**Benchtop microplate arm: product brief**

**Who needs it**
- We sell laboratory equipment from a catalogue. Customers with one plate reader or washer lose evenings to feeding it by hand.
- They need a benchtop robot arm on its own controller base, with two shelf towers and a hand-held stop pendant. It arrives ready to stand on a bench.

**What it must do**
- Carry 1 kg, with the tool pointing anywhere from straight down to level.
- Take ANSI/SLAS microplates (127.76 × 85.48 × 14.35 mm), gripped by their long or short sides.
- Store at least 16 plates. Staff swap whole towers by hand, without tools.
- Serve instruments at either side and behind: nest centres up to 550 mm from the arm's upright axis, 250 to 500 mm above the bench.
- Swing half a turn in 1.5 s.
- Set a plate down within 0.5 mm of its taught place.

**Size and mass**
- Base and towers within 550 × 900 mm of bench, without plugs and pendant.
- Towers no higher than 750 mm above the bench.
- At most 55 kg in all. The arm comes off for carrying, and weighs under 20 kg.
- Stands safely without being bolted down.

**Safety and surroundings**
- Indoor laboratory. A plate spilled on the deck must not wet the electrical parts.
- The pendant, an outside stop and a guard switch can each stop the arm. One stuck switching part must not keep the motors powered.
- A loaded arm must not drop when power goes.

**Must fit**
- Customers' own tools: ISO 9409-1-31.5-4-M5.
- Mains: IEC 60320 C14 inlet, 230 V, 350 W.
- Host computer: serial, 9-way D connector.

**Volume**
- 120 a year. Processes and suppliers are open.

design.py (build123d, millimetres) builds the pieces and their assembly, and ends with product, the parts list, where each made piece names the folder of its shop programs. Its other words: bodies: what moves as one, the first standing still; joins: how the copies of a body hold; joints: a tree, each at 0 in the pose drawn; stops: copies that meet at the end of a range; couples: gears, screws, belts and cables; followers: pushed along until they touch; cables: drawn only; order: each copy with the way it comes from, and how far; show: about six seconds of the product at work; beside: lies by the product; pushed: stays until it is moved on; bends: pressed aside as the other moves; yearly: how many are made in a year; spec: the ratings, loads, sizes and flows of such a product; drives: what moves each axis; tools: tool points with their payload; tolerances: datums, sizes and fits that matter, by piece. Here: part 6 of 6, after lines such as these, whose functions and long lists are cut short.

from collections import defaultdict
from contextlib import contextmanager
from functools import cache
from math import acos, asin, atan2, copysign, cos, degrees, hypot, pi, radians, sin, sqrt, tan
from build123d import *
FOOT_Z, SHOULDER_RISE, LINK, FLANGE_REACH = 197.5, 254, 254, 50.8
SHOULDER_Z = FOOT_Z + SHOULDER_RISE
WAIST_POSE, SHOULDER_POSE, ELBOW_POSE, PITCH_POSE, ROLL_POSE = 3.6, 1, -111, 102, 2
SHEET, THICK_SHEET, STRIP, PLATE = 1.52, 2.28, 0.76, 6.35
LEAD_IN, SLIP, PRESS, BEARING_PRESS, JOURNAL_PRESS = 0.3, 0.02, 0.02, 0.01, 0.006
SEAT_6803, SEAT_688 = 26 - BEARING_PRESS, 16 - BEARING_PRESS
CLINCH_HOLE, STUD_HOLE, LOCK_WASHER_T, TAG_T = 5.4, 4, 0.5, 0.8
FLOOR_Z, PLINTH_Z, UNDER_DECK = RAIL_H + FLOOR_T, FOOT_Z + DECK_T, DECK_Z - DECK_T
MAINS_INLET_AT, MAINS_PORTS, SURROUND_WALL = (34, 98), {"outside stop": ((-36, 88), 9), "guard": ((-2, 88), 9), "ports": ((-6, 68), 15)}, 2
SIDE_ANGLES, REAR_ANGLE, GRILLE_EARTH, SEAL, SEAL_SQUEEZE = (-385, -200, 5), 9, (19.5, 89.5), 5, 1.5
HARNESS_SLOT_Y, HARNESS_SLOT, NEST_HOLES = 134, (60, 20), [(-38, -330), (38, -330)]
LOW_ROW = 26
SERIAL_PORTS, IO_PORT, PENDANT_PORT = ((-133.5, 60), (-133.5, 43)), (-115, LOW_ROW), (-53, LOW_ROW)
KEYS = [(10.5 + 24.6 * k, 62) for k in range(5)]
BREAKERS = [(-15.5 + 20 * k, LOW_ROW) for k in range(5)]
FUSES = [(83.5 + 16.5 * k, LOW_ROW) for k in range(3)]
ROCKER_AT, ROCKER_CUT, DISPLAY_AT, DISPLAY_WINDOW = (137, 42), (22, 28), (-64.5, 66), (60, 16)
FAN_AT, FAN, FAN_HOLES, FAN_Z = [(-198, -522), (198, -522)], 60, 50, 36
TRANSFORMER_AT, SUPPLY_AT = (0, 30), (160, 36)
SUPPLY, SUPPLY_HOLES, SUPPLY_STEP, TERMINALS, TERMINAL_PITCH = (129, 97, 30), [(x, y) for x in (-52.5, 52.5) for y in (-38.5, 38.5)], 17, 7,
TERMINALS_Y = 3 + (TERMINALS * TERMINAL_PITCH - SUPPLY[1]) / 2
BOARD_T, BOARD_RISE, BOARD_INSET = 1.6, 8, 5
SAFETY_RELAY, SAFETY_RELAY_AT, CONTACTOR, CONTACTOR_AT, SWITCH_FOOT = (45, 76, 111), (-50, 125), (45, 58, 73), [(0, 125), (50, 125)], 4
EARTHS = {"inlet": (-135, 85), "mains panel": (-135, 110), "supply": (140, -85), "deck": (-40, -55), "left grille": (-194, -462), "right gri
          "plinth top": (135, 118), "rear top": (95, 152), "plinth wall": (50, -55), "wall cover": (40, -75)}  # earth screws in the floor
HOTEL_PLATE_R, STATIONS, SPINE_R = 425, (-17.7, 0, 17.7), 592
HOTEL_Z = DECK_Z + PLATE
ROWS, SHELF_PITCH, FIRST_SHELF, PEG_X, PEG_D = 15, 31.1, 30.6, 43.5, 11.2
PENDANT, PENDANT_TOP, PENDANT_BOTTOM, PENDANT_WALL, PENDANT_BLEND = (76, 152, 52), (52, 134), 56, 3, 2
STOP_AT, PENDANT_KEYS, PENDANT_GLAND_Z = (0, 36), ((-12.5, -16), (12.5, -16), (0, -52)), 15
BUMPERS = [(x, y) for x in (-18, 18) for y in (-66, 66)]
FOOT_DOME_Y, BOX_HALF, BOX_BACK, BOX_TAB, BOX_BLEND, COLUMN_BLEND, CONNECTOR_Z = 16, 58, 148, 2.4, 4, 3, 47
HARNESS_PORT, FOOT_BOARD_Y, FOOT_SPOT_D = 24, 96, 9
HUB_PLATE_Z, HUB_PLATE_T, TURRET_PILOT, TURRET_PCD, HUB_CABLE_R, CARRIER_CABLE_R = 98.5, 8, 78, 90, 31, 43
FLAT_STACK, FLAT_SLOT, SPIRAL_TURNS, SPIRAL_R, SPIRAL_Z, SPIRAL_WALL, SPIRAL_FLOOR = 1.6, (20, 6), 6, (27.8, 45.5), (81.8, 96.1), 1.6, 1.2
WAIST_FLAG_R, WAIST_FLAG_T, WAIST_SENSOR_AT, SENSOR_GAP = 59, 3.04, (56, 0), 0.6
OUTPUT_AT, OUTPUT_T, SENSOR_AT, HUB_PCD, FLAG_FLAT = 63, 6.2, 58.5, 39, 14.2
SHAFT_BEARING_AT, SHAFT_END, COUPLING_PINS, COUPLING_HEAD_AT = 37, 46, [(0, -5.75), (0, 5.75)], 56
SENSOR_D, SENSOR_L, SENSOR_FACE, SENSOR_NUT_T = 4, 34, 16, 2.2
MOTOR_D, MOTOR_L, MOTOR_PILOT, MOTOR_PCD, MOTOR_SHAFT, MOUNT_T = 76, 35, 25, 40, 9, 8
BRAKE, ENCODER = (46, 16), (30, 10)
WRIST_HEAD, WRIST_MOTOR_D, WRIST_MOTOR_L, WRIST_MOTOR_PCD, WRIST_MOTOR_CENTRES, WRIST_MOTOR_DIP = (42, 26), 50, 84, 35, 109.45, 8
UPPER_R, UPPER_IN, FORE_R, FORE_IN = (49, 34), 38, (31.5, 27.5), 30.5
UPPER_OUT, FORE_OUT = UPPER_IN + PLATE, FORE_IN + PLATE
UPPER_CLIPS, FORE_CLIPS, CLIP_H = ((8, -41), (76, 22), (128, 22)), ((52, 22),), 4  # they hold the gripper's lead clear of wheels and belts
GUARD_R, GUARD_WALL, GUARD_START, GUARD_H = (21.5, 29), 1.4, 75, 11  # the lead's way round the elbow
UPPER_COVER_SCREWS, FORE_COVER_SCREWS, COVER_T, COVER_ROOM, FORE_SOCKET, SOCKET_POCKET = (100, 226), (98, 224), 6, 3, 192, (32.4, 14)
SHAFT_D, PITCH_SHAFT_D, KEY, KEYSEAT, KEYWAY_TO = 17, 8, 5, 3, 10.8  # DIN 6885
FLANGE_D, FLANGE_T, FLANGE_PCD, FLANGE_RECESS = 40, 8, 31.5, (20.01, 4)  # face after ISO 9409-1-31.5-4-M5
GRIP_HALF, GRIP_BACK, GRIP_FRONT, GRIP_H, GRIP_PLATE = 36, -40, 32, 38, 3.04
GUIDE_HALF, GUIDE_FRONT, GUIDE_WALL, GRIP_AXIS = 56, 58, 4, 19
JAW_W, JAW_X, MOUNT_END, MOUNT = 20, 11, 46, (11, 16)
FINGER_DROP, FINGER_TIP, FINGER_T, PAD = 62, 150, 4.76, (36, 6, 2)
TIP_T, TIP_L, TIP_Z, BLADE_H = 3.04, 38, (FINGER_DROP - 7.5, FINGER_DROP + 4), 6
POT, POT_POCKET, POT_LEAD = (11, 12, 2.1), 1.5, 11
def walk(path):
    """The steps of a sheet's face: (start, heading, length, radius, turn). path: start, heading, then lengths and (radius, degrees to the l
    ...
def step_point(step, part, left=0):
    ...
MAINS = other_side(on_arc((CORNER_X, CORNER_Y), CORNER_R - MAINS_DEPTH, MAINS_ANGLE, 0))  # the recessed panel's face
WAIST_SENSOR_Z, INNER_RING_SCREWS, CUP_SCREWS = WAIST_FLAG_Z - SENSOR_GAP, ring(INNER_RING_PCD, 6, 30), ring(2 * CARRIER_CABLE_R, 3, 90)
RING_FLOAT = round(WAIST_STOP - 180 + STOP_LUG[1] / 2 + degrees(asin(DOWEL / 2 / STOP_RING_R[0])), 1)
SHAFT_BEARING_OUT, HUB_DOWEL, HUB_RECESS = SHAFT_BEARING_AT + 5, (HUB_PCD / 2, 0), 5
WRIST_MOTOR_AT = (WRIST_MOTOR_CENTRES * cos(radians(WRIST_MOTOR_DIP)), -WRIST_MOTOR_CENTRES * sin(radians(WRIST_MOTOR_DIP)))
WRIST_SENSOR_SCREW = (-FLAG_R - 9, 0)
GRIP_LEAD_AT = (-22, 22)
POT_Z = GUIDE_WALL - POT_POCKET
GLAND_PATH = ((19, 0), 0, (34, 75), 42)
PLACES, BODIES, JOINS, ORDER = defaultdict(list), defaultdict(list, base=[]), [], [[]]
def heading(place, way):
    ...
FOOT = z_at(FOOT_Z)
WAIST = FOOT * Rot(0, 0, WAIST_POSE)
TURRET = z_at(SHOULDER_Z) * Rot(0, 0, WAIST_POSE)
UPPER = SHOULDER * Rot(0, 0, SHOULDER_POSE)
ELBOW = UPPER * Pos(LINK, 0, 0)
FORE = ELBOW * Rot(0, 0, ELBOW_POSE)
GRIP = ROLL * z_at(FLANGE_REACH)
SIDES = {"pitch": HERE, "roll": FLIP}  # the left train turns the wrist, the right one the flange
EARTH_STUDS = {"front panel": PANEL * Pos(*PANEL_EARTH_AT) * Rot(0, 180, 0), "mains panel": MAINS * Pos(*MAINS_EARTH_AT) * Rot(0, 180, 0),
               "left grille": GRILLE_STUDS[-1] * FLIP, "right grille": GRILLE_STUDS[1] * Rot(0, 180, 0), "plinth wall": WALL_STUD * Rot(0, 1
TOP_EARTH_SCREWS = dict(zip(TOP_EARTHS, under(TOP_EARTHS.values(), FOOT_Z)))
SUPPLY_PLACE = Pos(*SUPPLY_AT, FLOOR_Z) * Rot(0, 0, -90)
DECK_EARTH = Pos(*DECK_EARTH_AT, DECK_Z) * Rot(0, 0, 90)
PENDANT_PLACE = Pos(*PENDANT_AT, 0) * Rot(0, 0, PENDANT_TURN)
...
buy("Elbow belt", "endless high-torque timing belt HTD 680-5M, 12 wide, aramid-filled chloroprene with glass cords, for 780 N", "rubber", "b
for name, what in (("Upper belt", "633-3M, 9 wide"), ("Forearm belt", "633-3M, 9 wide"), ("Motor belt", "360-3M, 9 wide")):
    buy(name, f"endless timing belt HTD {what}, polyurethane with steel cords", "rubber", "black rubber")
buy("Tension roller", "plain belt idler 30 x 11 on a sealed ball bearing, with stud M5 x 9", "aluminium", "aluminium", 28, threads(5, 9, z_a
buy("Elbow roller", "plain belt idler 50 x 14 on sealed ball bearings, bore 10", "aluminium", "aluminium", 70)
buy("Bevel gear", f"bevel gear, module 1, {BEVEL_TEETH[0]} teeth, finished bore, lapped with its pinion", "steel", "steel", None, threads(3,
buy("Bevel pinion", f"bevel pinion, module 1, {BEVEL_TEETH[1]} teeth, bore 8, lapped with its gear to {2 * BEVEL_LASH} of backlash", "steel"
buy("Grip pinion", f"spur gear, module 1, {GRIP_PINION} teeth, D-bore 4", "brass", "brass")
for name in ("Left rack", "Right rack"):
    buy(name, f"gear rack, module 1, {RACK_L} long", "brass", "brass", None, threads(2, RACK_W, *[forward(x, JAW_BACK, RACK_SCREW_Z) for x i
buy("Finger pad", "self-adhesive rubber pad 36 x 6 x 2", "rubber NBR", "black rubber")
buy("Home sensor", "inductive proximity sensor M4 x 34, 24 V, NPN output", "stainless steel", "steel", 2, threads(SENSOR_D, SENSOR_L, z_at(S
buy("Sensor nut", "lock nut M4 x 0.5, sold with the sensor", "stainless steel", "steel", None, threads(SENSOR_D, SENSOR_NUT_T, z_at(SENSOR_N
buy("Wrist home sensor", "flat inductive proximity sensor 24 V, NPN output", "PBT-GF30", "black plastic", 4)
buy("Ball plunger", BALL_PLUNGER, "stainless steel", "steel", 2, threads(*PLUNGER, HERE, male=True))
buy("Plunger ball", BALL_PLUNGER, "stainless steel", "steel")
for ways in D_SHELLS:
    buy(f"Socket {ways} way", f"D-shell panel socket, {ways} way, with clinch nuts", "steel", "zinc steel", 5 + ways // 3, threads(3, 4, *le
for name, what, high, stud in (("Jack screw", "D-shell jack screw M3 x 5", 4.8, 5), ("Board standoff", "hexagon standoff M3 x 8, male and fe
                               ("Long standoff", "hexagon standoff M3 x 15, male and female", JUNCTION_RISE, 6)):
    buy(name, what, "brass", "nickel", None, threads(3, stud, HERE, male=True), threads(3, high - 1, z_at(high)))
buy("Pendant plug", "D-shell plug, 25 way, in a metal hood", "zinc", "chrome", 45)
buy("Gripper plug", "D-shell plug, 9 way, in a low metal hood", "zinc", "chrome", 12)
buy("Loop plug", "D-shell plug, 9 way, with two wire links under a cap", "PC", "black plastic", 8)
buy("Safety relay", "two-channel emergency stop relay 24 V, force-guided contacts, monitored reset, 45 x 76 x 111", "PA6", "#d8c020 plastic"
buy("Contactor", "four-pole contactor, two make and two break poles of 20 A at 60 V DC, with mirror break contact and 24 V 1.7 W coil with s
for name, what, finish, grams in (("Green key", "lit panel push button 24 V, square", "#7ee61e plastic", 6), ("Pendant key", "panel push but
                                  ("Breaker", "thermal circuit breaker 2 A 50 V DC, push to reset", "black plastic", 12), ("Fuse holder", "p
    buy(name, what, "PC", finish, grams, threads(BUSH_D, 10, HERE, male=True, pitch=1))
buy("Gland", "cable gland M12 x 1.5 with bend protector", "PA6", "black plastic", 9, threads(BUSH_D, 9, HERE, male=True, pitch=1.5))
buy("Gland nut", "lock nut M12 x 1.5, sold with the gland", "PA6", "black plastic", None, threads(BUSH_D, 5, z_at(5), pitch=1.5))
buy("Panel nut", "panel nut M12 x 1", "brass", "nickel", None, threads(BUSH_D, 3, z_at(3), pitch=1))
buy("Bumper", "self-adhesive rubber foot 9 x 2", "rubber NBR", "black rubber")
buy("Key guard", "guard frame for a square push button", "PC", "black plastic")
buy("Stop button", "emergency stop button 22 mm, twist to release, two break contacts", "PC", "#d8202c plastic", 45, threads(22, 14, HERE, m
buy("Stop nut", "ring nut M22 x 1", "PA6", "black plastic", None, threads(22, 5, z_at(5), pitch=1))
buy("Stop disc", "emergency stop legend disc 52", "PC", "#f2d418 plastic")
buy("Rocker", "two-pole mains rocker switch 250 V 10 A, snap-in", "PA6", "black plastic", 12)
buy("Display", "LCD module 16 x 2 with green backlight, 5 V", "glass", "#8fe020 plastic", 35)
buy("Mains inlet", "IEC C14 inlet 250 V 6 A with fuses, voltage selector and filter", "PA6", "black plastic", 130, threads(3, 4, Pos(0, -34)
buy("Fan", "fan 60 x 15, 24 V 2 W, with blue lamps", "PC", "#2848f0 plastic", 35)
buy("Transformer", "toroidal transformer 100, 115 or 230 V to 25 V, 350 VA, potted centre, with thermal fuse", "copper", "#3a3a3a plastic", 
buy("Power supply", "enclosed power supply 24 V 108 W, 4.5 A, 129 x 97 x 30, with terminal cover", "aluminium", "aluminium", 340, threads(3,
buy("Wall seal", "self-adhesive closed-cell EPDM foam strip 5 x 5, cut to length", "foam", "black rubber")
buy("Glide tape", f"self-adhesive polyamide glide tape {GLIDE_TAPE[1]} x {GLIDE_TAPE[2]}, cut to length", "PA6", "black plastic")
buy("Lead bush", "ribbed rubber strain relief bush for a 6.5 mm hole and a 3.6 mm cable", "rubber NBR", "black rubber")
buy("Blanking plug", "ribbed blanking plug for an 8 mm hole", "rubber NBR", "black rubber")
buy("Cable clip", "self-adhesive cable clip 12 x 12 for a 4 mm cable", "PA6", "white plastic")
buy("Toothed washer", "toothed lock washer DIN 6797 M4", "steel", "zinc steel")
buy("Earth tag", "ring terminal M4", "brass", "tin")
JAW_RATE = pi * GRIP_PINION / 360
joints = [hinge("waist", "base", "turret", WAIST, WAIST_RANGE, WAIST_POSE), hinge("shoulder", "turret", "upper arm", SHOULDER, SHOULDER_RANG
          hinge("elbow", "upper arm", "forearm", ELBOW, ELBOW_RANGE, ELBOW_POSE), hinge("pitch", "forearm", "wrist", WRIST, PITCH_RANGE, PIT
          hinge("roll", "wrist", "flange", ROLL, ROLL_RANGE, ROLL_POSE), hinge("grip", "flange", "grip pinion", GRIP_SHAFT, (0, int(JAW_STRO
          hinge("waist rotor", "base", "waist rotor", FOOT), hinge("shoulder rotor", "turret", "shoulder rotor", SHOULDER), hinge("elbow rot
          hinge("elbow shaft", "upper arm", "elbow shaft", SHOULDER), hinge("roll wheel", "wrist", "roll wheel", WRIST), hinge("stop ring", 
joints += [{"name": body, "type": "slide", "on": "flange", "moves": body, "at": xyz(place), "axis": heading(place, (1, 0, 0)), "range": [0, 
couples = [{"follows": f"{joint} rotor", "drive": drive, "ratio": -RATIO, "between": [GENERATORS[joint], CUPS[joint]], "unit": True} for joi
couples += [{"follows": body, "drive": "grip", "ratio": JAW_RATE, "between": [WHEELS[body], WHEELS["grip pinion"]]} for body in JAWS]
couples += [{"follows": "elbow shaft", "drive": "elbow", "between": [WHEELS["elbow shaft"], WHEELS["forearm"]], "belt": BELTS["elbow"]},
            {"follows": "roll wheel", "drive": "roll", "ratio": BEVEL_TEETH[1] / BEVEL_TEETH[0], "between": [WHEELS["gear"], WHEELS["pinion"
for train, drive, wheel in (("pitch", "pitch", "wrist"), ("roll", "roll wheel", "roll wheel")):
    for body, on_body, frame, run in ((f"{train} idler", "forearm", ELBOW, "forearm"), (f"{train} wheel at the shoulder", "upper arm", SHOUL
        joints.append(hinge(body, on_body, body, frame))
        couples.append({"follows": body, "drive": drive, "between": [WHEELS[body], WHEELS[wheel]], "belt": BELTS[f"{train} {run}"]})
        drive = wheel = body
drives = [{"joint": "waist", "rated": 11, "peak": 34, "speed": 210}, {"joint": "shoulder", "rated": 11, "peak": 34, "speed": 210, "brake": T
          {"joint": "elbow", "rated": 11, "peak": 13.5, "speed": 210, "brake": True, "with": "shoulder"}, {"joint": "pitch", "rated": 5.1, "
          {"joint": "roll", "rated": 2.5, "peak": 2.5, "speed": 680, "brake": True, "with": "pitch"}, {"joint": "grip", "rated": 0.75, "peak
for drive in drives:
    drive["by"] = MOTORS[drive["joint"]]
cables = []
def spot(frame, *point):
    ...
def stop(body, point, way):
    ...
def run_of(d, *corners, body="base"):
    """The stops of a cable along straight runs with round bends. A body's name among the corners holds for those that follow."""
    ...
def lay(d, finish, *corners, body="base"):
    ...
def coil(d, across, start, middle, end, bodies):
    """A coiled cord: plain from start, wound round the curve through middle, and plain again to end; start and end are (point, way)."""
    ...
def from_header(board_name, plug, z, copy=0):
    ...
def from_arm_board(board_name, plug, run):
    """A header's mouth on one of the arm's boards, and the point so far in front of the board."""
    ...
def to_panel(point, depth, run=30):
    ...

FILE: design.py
def wire_base():
    inlet = lambda up, run, across=0: spot(MAINS, MAINS_INLET_AT[0] + across, MAINS_INLET_AT[1] + up, -SHEET - 48 - run)
    supply = lambda terminal: [spot(SUPPLY_PLACE, SUPPLY[0] / 2 - 5 + run, TERMINALS_Y + (terminal - 4) * TERMINAL_PITCH, SUPPLY[2] - 10) for run in (38, 0)]
    tag = lambda place, z=0, run=35: (spot(place, 14, 0, z + LOCK_WASHER_T + TAG_T), spot(place, 14, 0, z + run))
    floor_tag = lambda name, run=35: tag(Pos(*EARTHS[name], FLOOR_Z), run=run)
    transformer = lambda angle, run: spot(Pos(*TRANSFORMER_AT, FLOOR_Z + 35) * Rot(0, 0, angle), 56 + run, 0, 0)
    terminal = lambda at, size, x, high: [Vector(at[0] + x, at[1] - size[1] / 2 + 15, z) for z in (high, FLOOR_Z + size[2] - 14)]
    relay, contactor = lambda x, high: terminal(SAFETY_RELAY_AT, SAFETY_RELAY, x, high), lambda k, x, high: terminal(CONTACTOR_AT[k], CONTACTOR, x, high)
    # Mains runs in sheathed cable only: four cores to the rocker and back to the selector, and from there to transformer and supply.
    lay(7, "black", inlet(18, 0), inlet(18, 32), (-135, 10, 112), (-150, -20, 86), (-190, -120, 86), (-190, -440, 86), (60, -440, 86), *to_panel(ROCKER_AT, 20, 50))
    lay(6, "black", inlet(-4, 0), inlet(-4, 26), transformer(160, 36), transformer(160, 0))
    lay(5.5, "black", inlet(7, 0), inlet(7, 45), (60, 40, 100), (150, 10, 82), supply(6.5)[0] + Vector(0, 0, 45), *supply(6.5))
    lay(2.5, "green", *floor_tag("inlet"), inlet(-20, 18), inlet(-20, 0))
    lay(2.5, "green", *[point - Vector(3, 0, 0) for point in floor_tag("inlet", 91 - FLOOR_Z)], (-150, -120, 91), (-150, -450, 91), *tag(EARTH_STUDS["front panel"], SHEET, 70)[::-1])
    lay(2.5, "green", *floor_tag("mains panel"), *tag(EARTH_STUDS["mains panel"], SHEET)[::-1])
    for name in ("left grille", "right grille"):
        lay(2.5, "green", *floor_tag(name, GRILLE_EARTH[1] - FLOOR_Z), *tag(EARTH_STUDS[name], SHEET)[::-1])
    lay(2.5, "green", *floor_tag("supply", 25), *supply(5))
    lay(2.5, "green", *floor_tag("deck", 115), *tag(DECK_EARTH, run=28)[::-1])
    for name, place in TOP_EARTH_SCREWS.items():
        lay(2.5, "green", *floor_tag(name, 100), *tag(place)[::-1])
    lay(2.5, "green", *floor_tag("plinth wall", 125), *tag(EARTH_STUDS["plinth wall"], THICK_SHEET)[::-1])
    lay(2.5, "green", *floor_tag("wall cover", 105), (20, -45, 150), *tag(EARTH_STUDS["wall cover"], SHEET, 50)[::-1])  # slack, so that the cover can be laid on the deck
    lay(5, "red", transformer(215, 0), transformer(215, 24), transformer(215, 24) + Vector(0, 0, 48), *from_header("Power board", "transformer", FLOOR_Z + 83)[::-1])
    # The bus and the brakes' supply pass both contactors in turn; the safety relay feeds their coils and watches their mirror contacts.
    for d, finish, plug, apart, x, high, way in ((4, "red", "contactors", Vector(0, 2.5, 0), -18, 112, [(-30, 40, 112)]), (2.5, "orange", "poles", Vector(2, 0, 0), 0, 84, [(-50, -80, 84), (-30, 40, 108)])):
        for k, side in enumerate((-1, 1)):
            lay(d, finish, *[point + apart * side for point in (*from_header("Power board", plug, high), *map(Vector, way))], *contactor(k, x, 112))
        lay(d, finish, *contactor(0, x + 9, 102)[::-1], *contactor(1, x + 9, 102))
    # The break poles of both contactors lie side by side across the waist's and the elbow's motor, each through a resistor on the left amplifier board.
    break_poles = lambda k, x: [point + Vector(0, CONTACTOR[1] - 30, 0) for point in contactor(k, x, 108)]
    lay(5, "black", *from_header("Amplifier board", "braking", 72), (-60, -80, 72), (-66, -30, 100), (-66, 60, 156), (-18, 139, 150), break_poles(0, -18)[1])
    lay(5, "black", *break_poles(0, 0)[::-1], *break_poles(1, 0))
    for k in (0, 1):
        lay(3, "yellow", *relay(11 + 7.5 * k, 140)[::-1], *contactor(k, 18, 140))
    lay(5, "yellow", *from_header("Power board", "safety", 80), (-165, -10, 80), (-120, 30, 150), *relay(-19, 150))
    lay(3, "grey", *from_header("Motion board", "status", 78), (-160, -300, 78), (-130, -80, 78), (-120, -10, 78), (-100, 30, 140), *relay(-11, 140))
    lay(4, "yellow", *from_header("Power board", "pendant", 70), (-179, -440, 70), (-70, -480, 45), *to_panel((PENDANT_PORT[0] - 10, LOW_ROW), 8.5))
    for k, (name, (point, _)) in enumerate(MAINS_PORTS.items()):
        source = [*from_header("Motion board", name, 74), (-150, -300, 74)] if name == "ports" else from_header("Power board", name, 74)
        lay(3, "grey" if name == "ports" else "yellow", *source, (-135 + 5 * k, -40, 74), (-135 + 5 * k, 75, 74), spot(MAINS, *point, -34), spot(MAINS, *point, -8.5))
    lay(4, "red", *supply(1)[::-1], (112, -85, 84), *from_header("Power board", "supply", 84)[::-1])
    lay(4, "red", *supply(3)[::-1], (138, -110, 62), *from_header("Motion board", "supply", 62)[::-1])
    lay(3, "grey", *from_header("Power board", "control", 62), *from_header("Motion board", "power", 62)[::-1])
    # The three fuses, each out and back: the grip motor's lead, the brakes' supply, and the 24 V of sensors, keys and fans.
    fan_pin = lambda pin, z: [point + Vector(2.5 * (pin - 3.5), 0, 0) for point in from_header("Motion board", "fans", z)]  # JST XH, six ways
    breaker_pair = lambda copy, pair: [point + Vector(7.92 * (pair - 1), 0, 0) for point in from_header("Amplifier board", "breakers", 66, copy)]  # JST VH, six ways
    for point, finish, source in zip(FUSES, ("black", "orange", "grey"), (breaker_pair(1, 2), [*from_header("Power board", "brake fuse", 72), (-120, -280, 72)], fan_pin(1.5, 50))):
        lay(3, finish, *source, (point[0], -460, 62), *to_panel(point, 34, 24))
    for k, point in enumerate(BREAKERS):  # each breaker lies in one motor's lead, out and back
        lay(3, "black", *breaker_pair(*divmod(k, 3)), (point[0], -440, 66), *to_panel(point, 36, 26))

    def up_to_foot(plug, x):
        mouth, bend = from_arm_board("Foot board", plug, HARNESS_SLOT_Y + 3 - FOOT_BOARD_Y - BOARD_RISE)
        return (x, -30, 100), (x, 70, 140), (bend.X, bend.Y, 160), bend, mouth

    for copy, (hand, x) in enumerate((("left", -25), ("right", 25))):
        lay(5, "red", *from_header("Power board", f"{hand} bus", 66 + 10 * copy), *from_header("Amplifier board", "bus", 66 + 10 * copy, copy)[::-1])
        lay(4, "grey", *from_header("Motion board", f"{hand} amplifier", 55), *from_header("Amplifier board", "control", 55, copy)[::-1])
        lay(6.5, "black", *from_header("Amplifier board", "motors", 82, copy), (x, -75, 82), *up_to_foot(f"{hand} motors", x))
    lay(3, "orange", *from_header("Power board", "brakes", 76), (8, -85, 76), *up_to_foot("brakes", 8))
    lay(7, "grey", *from_header("Motion board", "arm", 88), (0, -75, 88), *up_to_foot("signals", 0))
    for point in KEYS:
        lay(2.5, "grey", *from_header("Motion board", "keys", KEYS[0][1]), *to_panel(point, 26))
    lay(3, "grey", *from_header("Motion board", "display", DISPLAY_AT[1]), *to_panel(DISPLAY_AT, 10 + BOARD_T))
    for point in SERIAL_PORTS:
        lay(3, "grey", *from_header("Motion board", "serial", 60), (point[0], -440, 60), *to_panel(point, 8.5))
    for point in (IO_PORT, (PENDANT_PORT[0] + 10, LOW_ROW)):
        lay(4, "grey", *from_header("Motion board", "ports", 52), *to_panel(point, 8.5, 45))
    for (x, y), pins, heights in zip(FAN_AT, ((3, 4), (5, 6)), ((74, 80), (80, 66))):  # a pair's outer lead runs below the inner one
        for across, finish, pin, high in zip((-5, 5), ("red", "black"), pins, heights):
            lay(1.6, finish, *fan_pin(pin, high), (x + across, y + 50 + 10 * (across * x > 0), high), (x + across, y - 8, 92), (x + across, y - 8, FLOOR_Z + FAN_Z + FAN / 2))


def wire_waist():
    """From the foot's board through its opening: the waist's own leads, and the flat cables, which are folded into and out of their spiral."""
    port = lambda plug, x, z: (*from_arm_board("Foot board", plug, 22), spot(ON_ARM["Foot board"], -x, z, 22), spot(FOOT, x, 72, CONNECTOR_Z + z))
    lay(3, "black", *port("waist motor", -7, 4), spot(FOOT, -16, 56, 48), spot(FOOT, -16, sqrt(38**2 - 16**2), 48))
    lay(2.5, "grey", *port("waist encoder", 3, -7), spot(FOOT, 20, 50, 22), spot(FOOT, 45, 0, 22), spot(FOOT, 22, 0, 22))
    lay(2, "grey", *port("waist sensor", -3, -7), spot(FOOT, 30, 45, 18), spot(FOOT, *WAIST_SENSOR_AT, 18), spot(FOOT, *WAIST_SENSOR_AT, WAIST_SENSOR_Z - SENSOR_L))
    middle, (inner, outer), quarters = sum(SPIRAL_Z) / 2, SPIRAL_R, 4 * SPIRAL_TURNS
    spiral = []
    for k in range(quarters + 1):
        place = FOOT * Rot(0, 0, 105 + (360 * SPIRAL_TURNS + WAIST_POSE - 35) * k / quarters)
        spiral.append(stop("base" if 2 * k < quarters else "turret", spot(place, outer - 1 + (inner + 2 - outer) * k / quarters, 0, middle), Vector(heading(place, (0, 1, 0)))))
    below = run_of(FLAT_STACK, *port("flat 5", 0, 0)[:3], spot(FOOT, 0, CARRIER_CABLE_R, CONNECTOR_Z), spot(FOOT, 0, CARRIER_CABLE_R, SPIRAL_Z[0] - 3))
    above = run_of(FLAT_STACK, spot(WAIST, 0, HUB_CABLE_R, SPIRAL_Z[1] + 2), spot(WAIST, 0, HUB_CABLE_R, HUB_TOP + 32), *from_arm_board("Junction board", "flat 3", 17)[::-1], body="turret")
    cables.append({"d": FLAT_STACK, "finish": "white rubber", "through": below + spiral + above})


def wire_arm():
    leave = lambda plug, x: (*from_arm_board("Junction board", plug, 42), spot(TURRET, x, 46, -54), spot(TURRET, x, 66, -44))
    for side, axis, train in ((-1, "elbow", "pitch"), (1, "shoulder", "roll")):
        at = lambda across, back, up: spot(TURRET, side * across, back, up)
        for lead, d, finish, x, slot, ends in (("motor", 3, "black", 7, 112, [at(112, MOTOR_D / 2, 0)]), ("brake", 2.5, "orange", 9, 118, [at(120, 43, 0), at(142, 43, 0), at(142, BRAKE[0] / 2, 0)]),
                                               ("encoder", 2.5, "grey", 11, 123, [at(125, 43, 0), at(155, 43, 0), at(155, ENCODER[0] / 2 + 7, 0)]), ("sensor", 2, "grey", 13, SENSOR_AT, [at(SENSOR_AT, SENSOR_FACE + SENSOR_L, 0)])):
            lay(d, finish, *leave(f"{axis} {lead}", side * x), at(44, 70, -36), at(slot, 66, 0), *ends, body="turret")
        y, z = WRIST_MOTOR_AT
        for lead, d, finish, across, radius in (("motor", 3, "black", 110, WRIST_MOTOR_D / 2), ("brake", 2.5, "orange", 130, BRAKE[0] / 2), ("encoder", 2.5, "grey", 143, ENCODER[0] / 2 + 7)):
            lay(d, finish, *leave(f"{train} {lead}", side * 15), at(44, 72, -40), at(across, y - 45, z), at(across, y - radius, z), body="turret")
        arm = lambda *point: spot(UPPER * SIDES[train], *point)
        lay(2, "grey", *leave(f"{train} sensor", side * 34), at(35, 62, -20), "upper arm", arm(-56, 0, 35.5), arm(WRIST_SENSOR_SCREW[0] - 4, 0, 35.5), body="turret")
    # The gripper's lead hangs in a loop in the turret that the shoulder takes up, passes outside the shoulder's wheels, lies in a slack bow that the elbow takes up, and wraps the elbow in its guard.
    upper, fore = lambda s, t, z=CLIP_H - UPPER_IN: spot(UPPER, s, t, z), lambda s, t, z: spot(FORE, s, t, z)
    guard_r, guard_z = GUARD_R[0] + GUARD_WALL + 3, GUARD_H / 2 - FORE_IN
    round_elbow = [spot(ELBOW * Rot(0, 0, angle), guard_r, 0, guard_z) for angle in (95, 65, 35, 5, -25)]
    lay(4, "black", *from_arm_board("Junction board", "gripper", 36), spot(TURRET, 24, 32, -86), spot(TURRET, 28, 42, -60),
        "upper arm", upper(-24, UPPER_CLIPS[0][1]), upper(48, UPPER_CLIPS[0][1]), upper(60, -10), upper(58, 22), upper(146, 22), upper(172, 0),
        upper(200, 22, -28), *round_elbow[:2], "forearm", *round_elbow[2:], fore(36, 22, CLIP_H - FORE_IN), fore(66, 22, CLIP_H - FORE_IN), fore(100, 20, -8), fore(150, 12, -6), fore(FORE_SOCKET, -1, -6),
        fore(FORE_SOCKET, -1, SHEET + 7 - FORE_OUT), body="turret")
    lay(3, "black", fore(FORE_SOCKET - 5, -1, SHEET + 7 - FORE_OUT), fore(FORE_SOCKET - 5, -1, FORE_OUT - SHEET - 7), body="forearm")
    lay(3, "black", spot(GRIP, GRIP_HALF, *GRIP_LEAD_AT), spot(GRIP, 22, *GRIP_LEAD_AT), spot(GRIP, 16, -6, GRIP_AXIS), spot(GRIP, 11, 2, GRIP_AXIS), body="flange")
    lay(1.6, "grey", spot(GRIP, GRIP_HALF - 8, *GRIP_LEAD_AT), spot(GRIP, 20, *GRIP_LEAD_AT), spot(GRIP, 12, -8, 31), spot(GRIP, 0, 10, GRIP_AXIS + 12.2), spot(GRIP, 0, GRIP_FRONT - 1, GRIP_AXIS + 12),
        spot(GRIP, 0, GRIP_FRONT + POT_Z + 1, GRIP_AXIS + POT_LEAD), body="flange")


def wire_pendant():
    """From the cord's gland, two pairs to the stop button and a pair to each key."""
    at = lambda *point: spot(PENDANT_PLACE, *point)
    gland = lambda x: (at(x, PENDANT[1] / 2 - 9, PENDANT_GLAND_Z), at(x, PENDANT[1] / 2 - 19, PENDANT_GLAND_Z))
    lay(3, "yellow", gland(0)[0], at(0, STOP_AT[1] + 10.5, PENDANT_GLAND_Z))
    for (x, y), side in zip(PENDANT_KEYS, (-1, 1, 1)):
        low = 12 if x else 9
        lay(2, "grey", *gland(side), at(side * 17, STOP_AT[1] + 10, low), at(side * 17, y + 20, low), at(x, y, low), at(x, y, PENDANT[2] - 26 + (not x)))


wire_base()
wire_waist()
wire_arm()
wire_pendant()
coil(3.6, 13, (spot(LEAD_PLUG, 0, 0, 20), Vector(1, 0, 0)), [spot(TURRET, *p) for p in ((92, -200, -212), (96, -210, -239), (96, -220, -268), (89, -229, -292), (72, -234, -297), (56, -236, -286), (49, -236, -275))],
     (spot(GRIP, GRIP_HALF, *GRIP_LEAD_AT), Vector(-1, 0, 0)), ("forearm", "flange"))
GLAND_TIP = step_point(walk(GLAND_PATH)[-1], 1)
coil(5, 17, (spot(GLAND, 0, -GLAND_TIP.Y, GLAND_TIP.X), Vector(0, 0.2, 1)), [(-262, -539, 103), (-240, -566, 97), (-208, -585, 78), (-184, -603, 46), (-158, -626, 20), (-127, -649, 12), (-96, -668, 12), (-78, -680, 12)],
     (spot(PLUG, 0, 0, 47), Vector(0, 1, 0)), ("base", "base"))


def reach(waist, out, height, gap, roll=0):
    """Joint values that put the fingers' pads so far out and so high, level, and that far apart."""
    across, up = out - (FINGER_TIP - 1 - PAD[0] / 2), height + FLANGE_REACH + FINGER_DROP - SHOULDER_Z
    fold = degrees(acos(hypot(across, up) / (2 * LINK)))
    shoulder, elbow = degrees(atan2(up, across)) + fold, -2 * fold
    angles = {"waist": waist - WAIST_POSE, "shoulder": shoulder - SHOULDER_POSE, "elbow": elbow - ELBOW_POSE, "pitch": -90 - shoulder - elbow - PITCH_POSE, "roll": roll - ROLL_POSE,
              "grip": (gap / 2 + PAD[2] + TIP_T - MOUNT_END) / JAW_RATE}
    return {joint: round(angle, 1) for joint, angle in angles.items()}


PLATE_L, OPEN_GAP, PLATE_OUT, CLEAR_OUT, PICK_Z = 127.76, 135, 523, 410, HOTEL_Z + FIRST_SHELF + (ROWS - 1) * SHELF_PITCH + 8
SHOW = [{"move": move, "seconds": seconds} for move, seconds in (
    ({"shoulder": 60, "elbow": 5, "grip": 90}, 0.8), (reach(STATIONS[2], CLEAR_OUT, PICK_Z, OPEN_GAP), 1.4), (reach(STATIONS[2], (CLEAR_OUT + PLATE_OUT) / 2, PICK_Z, OPEN_GAP), 0.3),
    (reach(STATIONS[2], PLATE_OUT, PICK_Z, OPEN_GAP), 0.4), (reach(STATIONS[2], PLATE_OUT, PICK_Z, PLATE_L), 0.3), (reach(STATIONS[2], PLATE_OUT, PICK_Z + 5, PLATE_L), 0.2),
    (reach(STATIONS[2], CLEAR_OUT, PICK_Z + 5, PLATE_L), 0.6), (reach(-100, 500, 400, PLATE_L, 90), 1.5), (reach(-100, 500, 400, OPEN_GAP, 90), 0.3), (reach(-60, CLEAR_OUT, PICK_Z, OPEN_GAP), 0.8))]

# A dowel beside a spigot or socket goes in only if both lie true: these holes and their registers are placed within a zone of 0.02
DOWEL_POSITION = 0.02
HUB_FITS = [(*HUB_DOWEL, UPPER_OUT + 2), ((SEAT_6803 - SLIP) / 2, 0, UPPER_OUT - 1)]
CLOSE_FITS = {"Upper plate": [(*HUB_DOWEL, PLATE / 2), (0, 0, PLATE / 2)], "Left hub": HUB_FITS, "Right hub": HUB_FITS,
              "Shoulder shaft": [*[(x, y, SHAFT_END - 2) for x, y in COUPLING_PINS], (SHAFT_D / 2, 0, SHAFT_END - 2)],
              "Elbow coupling": [*[(x, y, SHAFT_END + 2) for x, y in COUPLING_PINS], (0, 0, SHAFT_END - 2)]}

product = {
    "name": "Microplate mover",
    "yearly": 120,
    "pieces": pieces,
    "bodies": dict(BODIES),
    "joins": JOINS,
    "joints": joints,
    "couples": couples,
    "drives": drives,
    "followers": [{"joint": "stop ring", "between": [STOP["lug"], STOP["dowel"]], "pushed": True}],
    "stops": [{"joint": "stop ring", "at": way * RING_FLOAT, "between": [STOP["lug"], buffer]} for way, buffer in zip((-1, 1), STOP["buffers"])],
    "tools": [{"on": "Gripper body-1", "at": xyz(GRIP * Pos(0, FINGER_TIP - PAD[0] / 2, FINGER_DROP)), "payload_kg": 1}],
    # Rails: mains passes the inlet's two fuses (T 3.15 A; T 6.3 A under 200 V), the rocker and the selector to transformer and supply.
    #   35 V, 7 A: transformer, 15 A fuse and rectifier on the power board, both contactors, and a 10 ohm resistor that a relay bridges once the bus is charged; feeds both amplifier boards.
    #   24 V, 4.5 A: the supply; feeds the safety relay and the contactors' coils (0.25 A), through the second panel fuse (T 2 A) and both contactors four brakes (0.3 A each),
    #     and through the third (T 1 A) home sensors, keys and both fans.
    #   5 V, 1 A: converter on the motion board; feeds its logic, five encoders (0.1 A each, with their terminations), the gripper's potentiometer and the display.
    # Earth: the inlet's lead has its own screw in the floor, and runs on to the front panel's stud; mains panel, deck, supply, grilles, both plinth tops, plinth wall and wall cover
    #   have a lead each to the floor, on toothed washers. The skins are bonded to the bare floor by their angles.
    # Motors: waist, shoulder and elbow on the left amplifier board, pitch, roll and grip on the right; each has a bridge of 3 A, 6 A peak, and the controller holds their sum to 7 A.
    #   The five axes pass a 2 A breaker each, and the grip motor the first panel fuse (T 0.4 A); the controller holds it to 24 V and 0.3 A.
    # Harness: two cables of 6 x 0.75 mm2, the brakes' pair and a shielded 44-way cable of twisted pairs plug into the foot board. Seven flat cables of 13 ways, 1 A each, run on to the junction board:
    #   five ways for each lead of the four upper motors, three for each lead of brakes and grip motor, and 39 for encoders, home sensors and the potentiometer.
    #   The three signal flats are wrapped in foil, which their first way grounds; it lies between them and the power flats on both sides of every turn.
    # Inputs: each encoder sends A, B and index as RS-422 pairs to terminated receivers; each home sensor sinks 5 mA through an optocoupler; the potentiometer passes a filter and a clamp.
    # Stop: two loops run from the safety relay through the pendant's button, the outside stop and the guard. The relay drops both contactors, either of which cuts bus and brakes' supply.
    #   As either drops, its break poles short the waist's motor through 2.2 ohms and the elbow's through 15, with or without mains: from full speed, loaded, both stop within about 25 degrees.
    #   The controller slows the waist by 500 degrees a second squared toward the ends of its range, so that such a stop ends short of the buffers.
    #   The relay closes again only on the pendant's left key, and only if both contactors have opened. The motion board can drop the contactors too, measures the bus,
    #   and lifts the brakes once the motors hold the arm. The right key pauses; the guarded one lifts the brakes by hand.
    "cables": cables,
    "tolerances": {name: {"features": [{"at": list(at), "position": DOWEL_POSITION} for at in fits]} for name, fits in CLOSE_FITS.items()},
    "bends": [["Forearm band-1", "Glide tape-1"], ["Forearm band-1", "Upper back strip-1"]],
    "order": ORDER[0],
    "beside": [f"Bumper-{k + 1}" for k in range(len(BUMPERS))],  # the pendant stands on them
    "show": SHOW,
    "spec": {"grams": 50000, "volts": 230, "watts": 350, "mates": [["Tool flange-1", f"PCD {FLANGE_PCD}"]]},
}
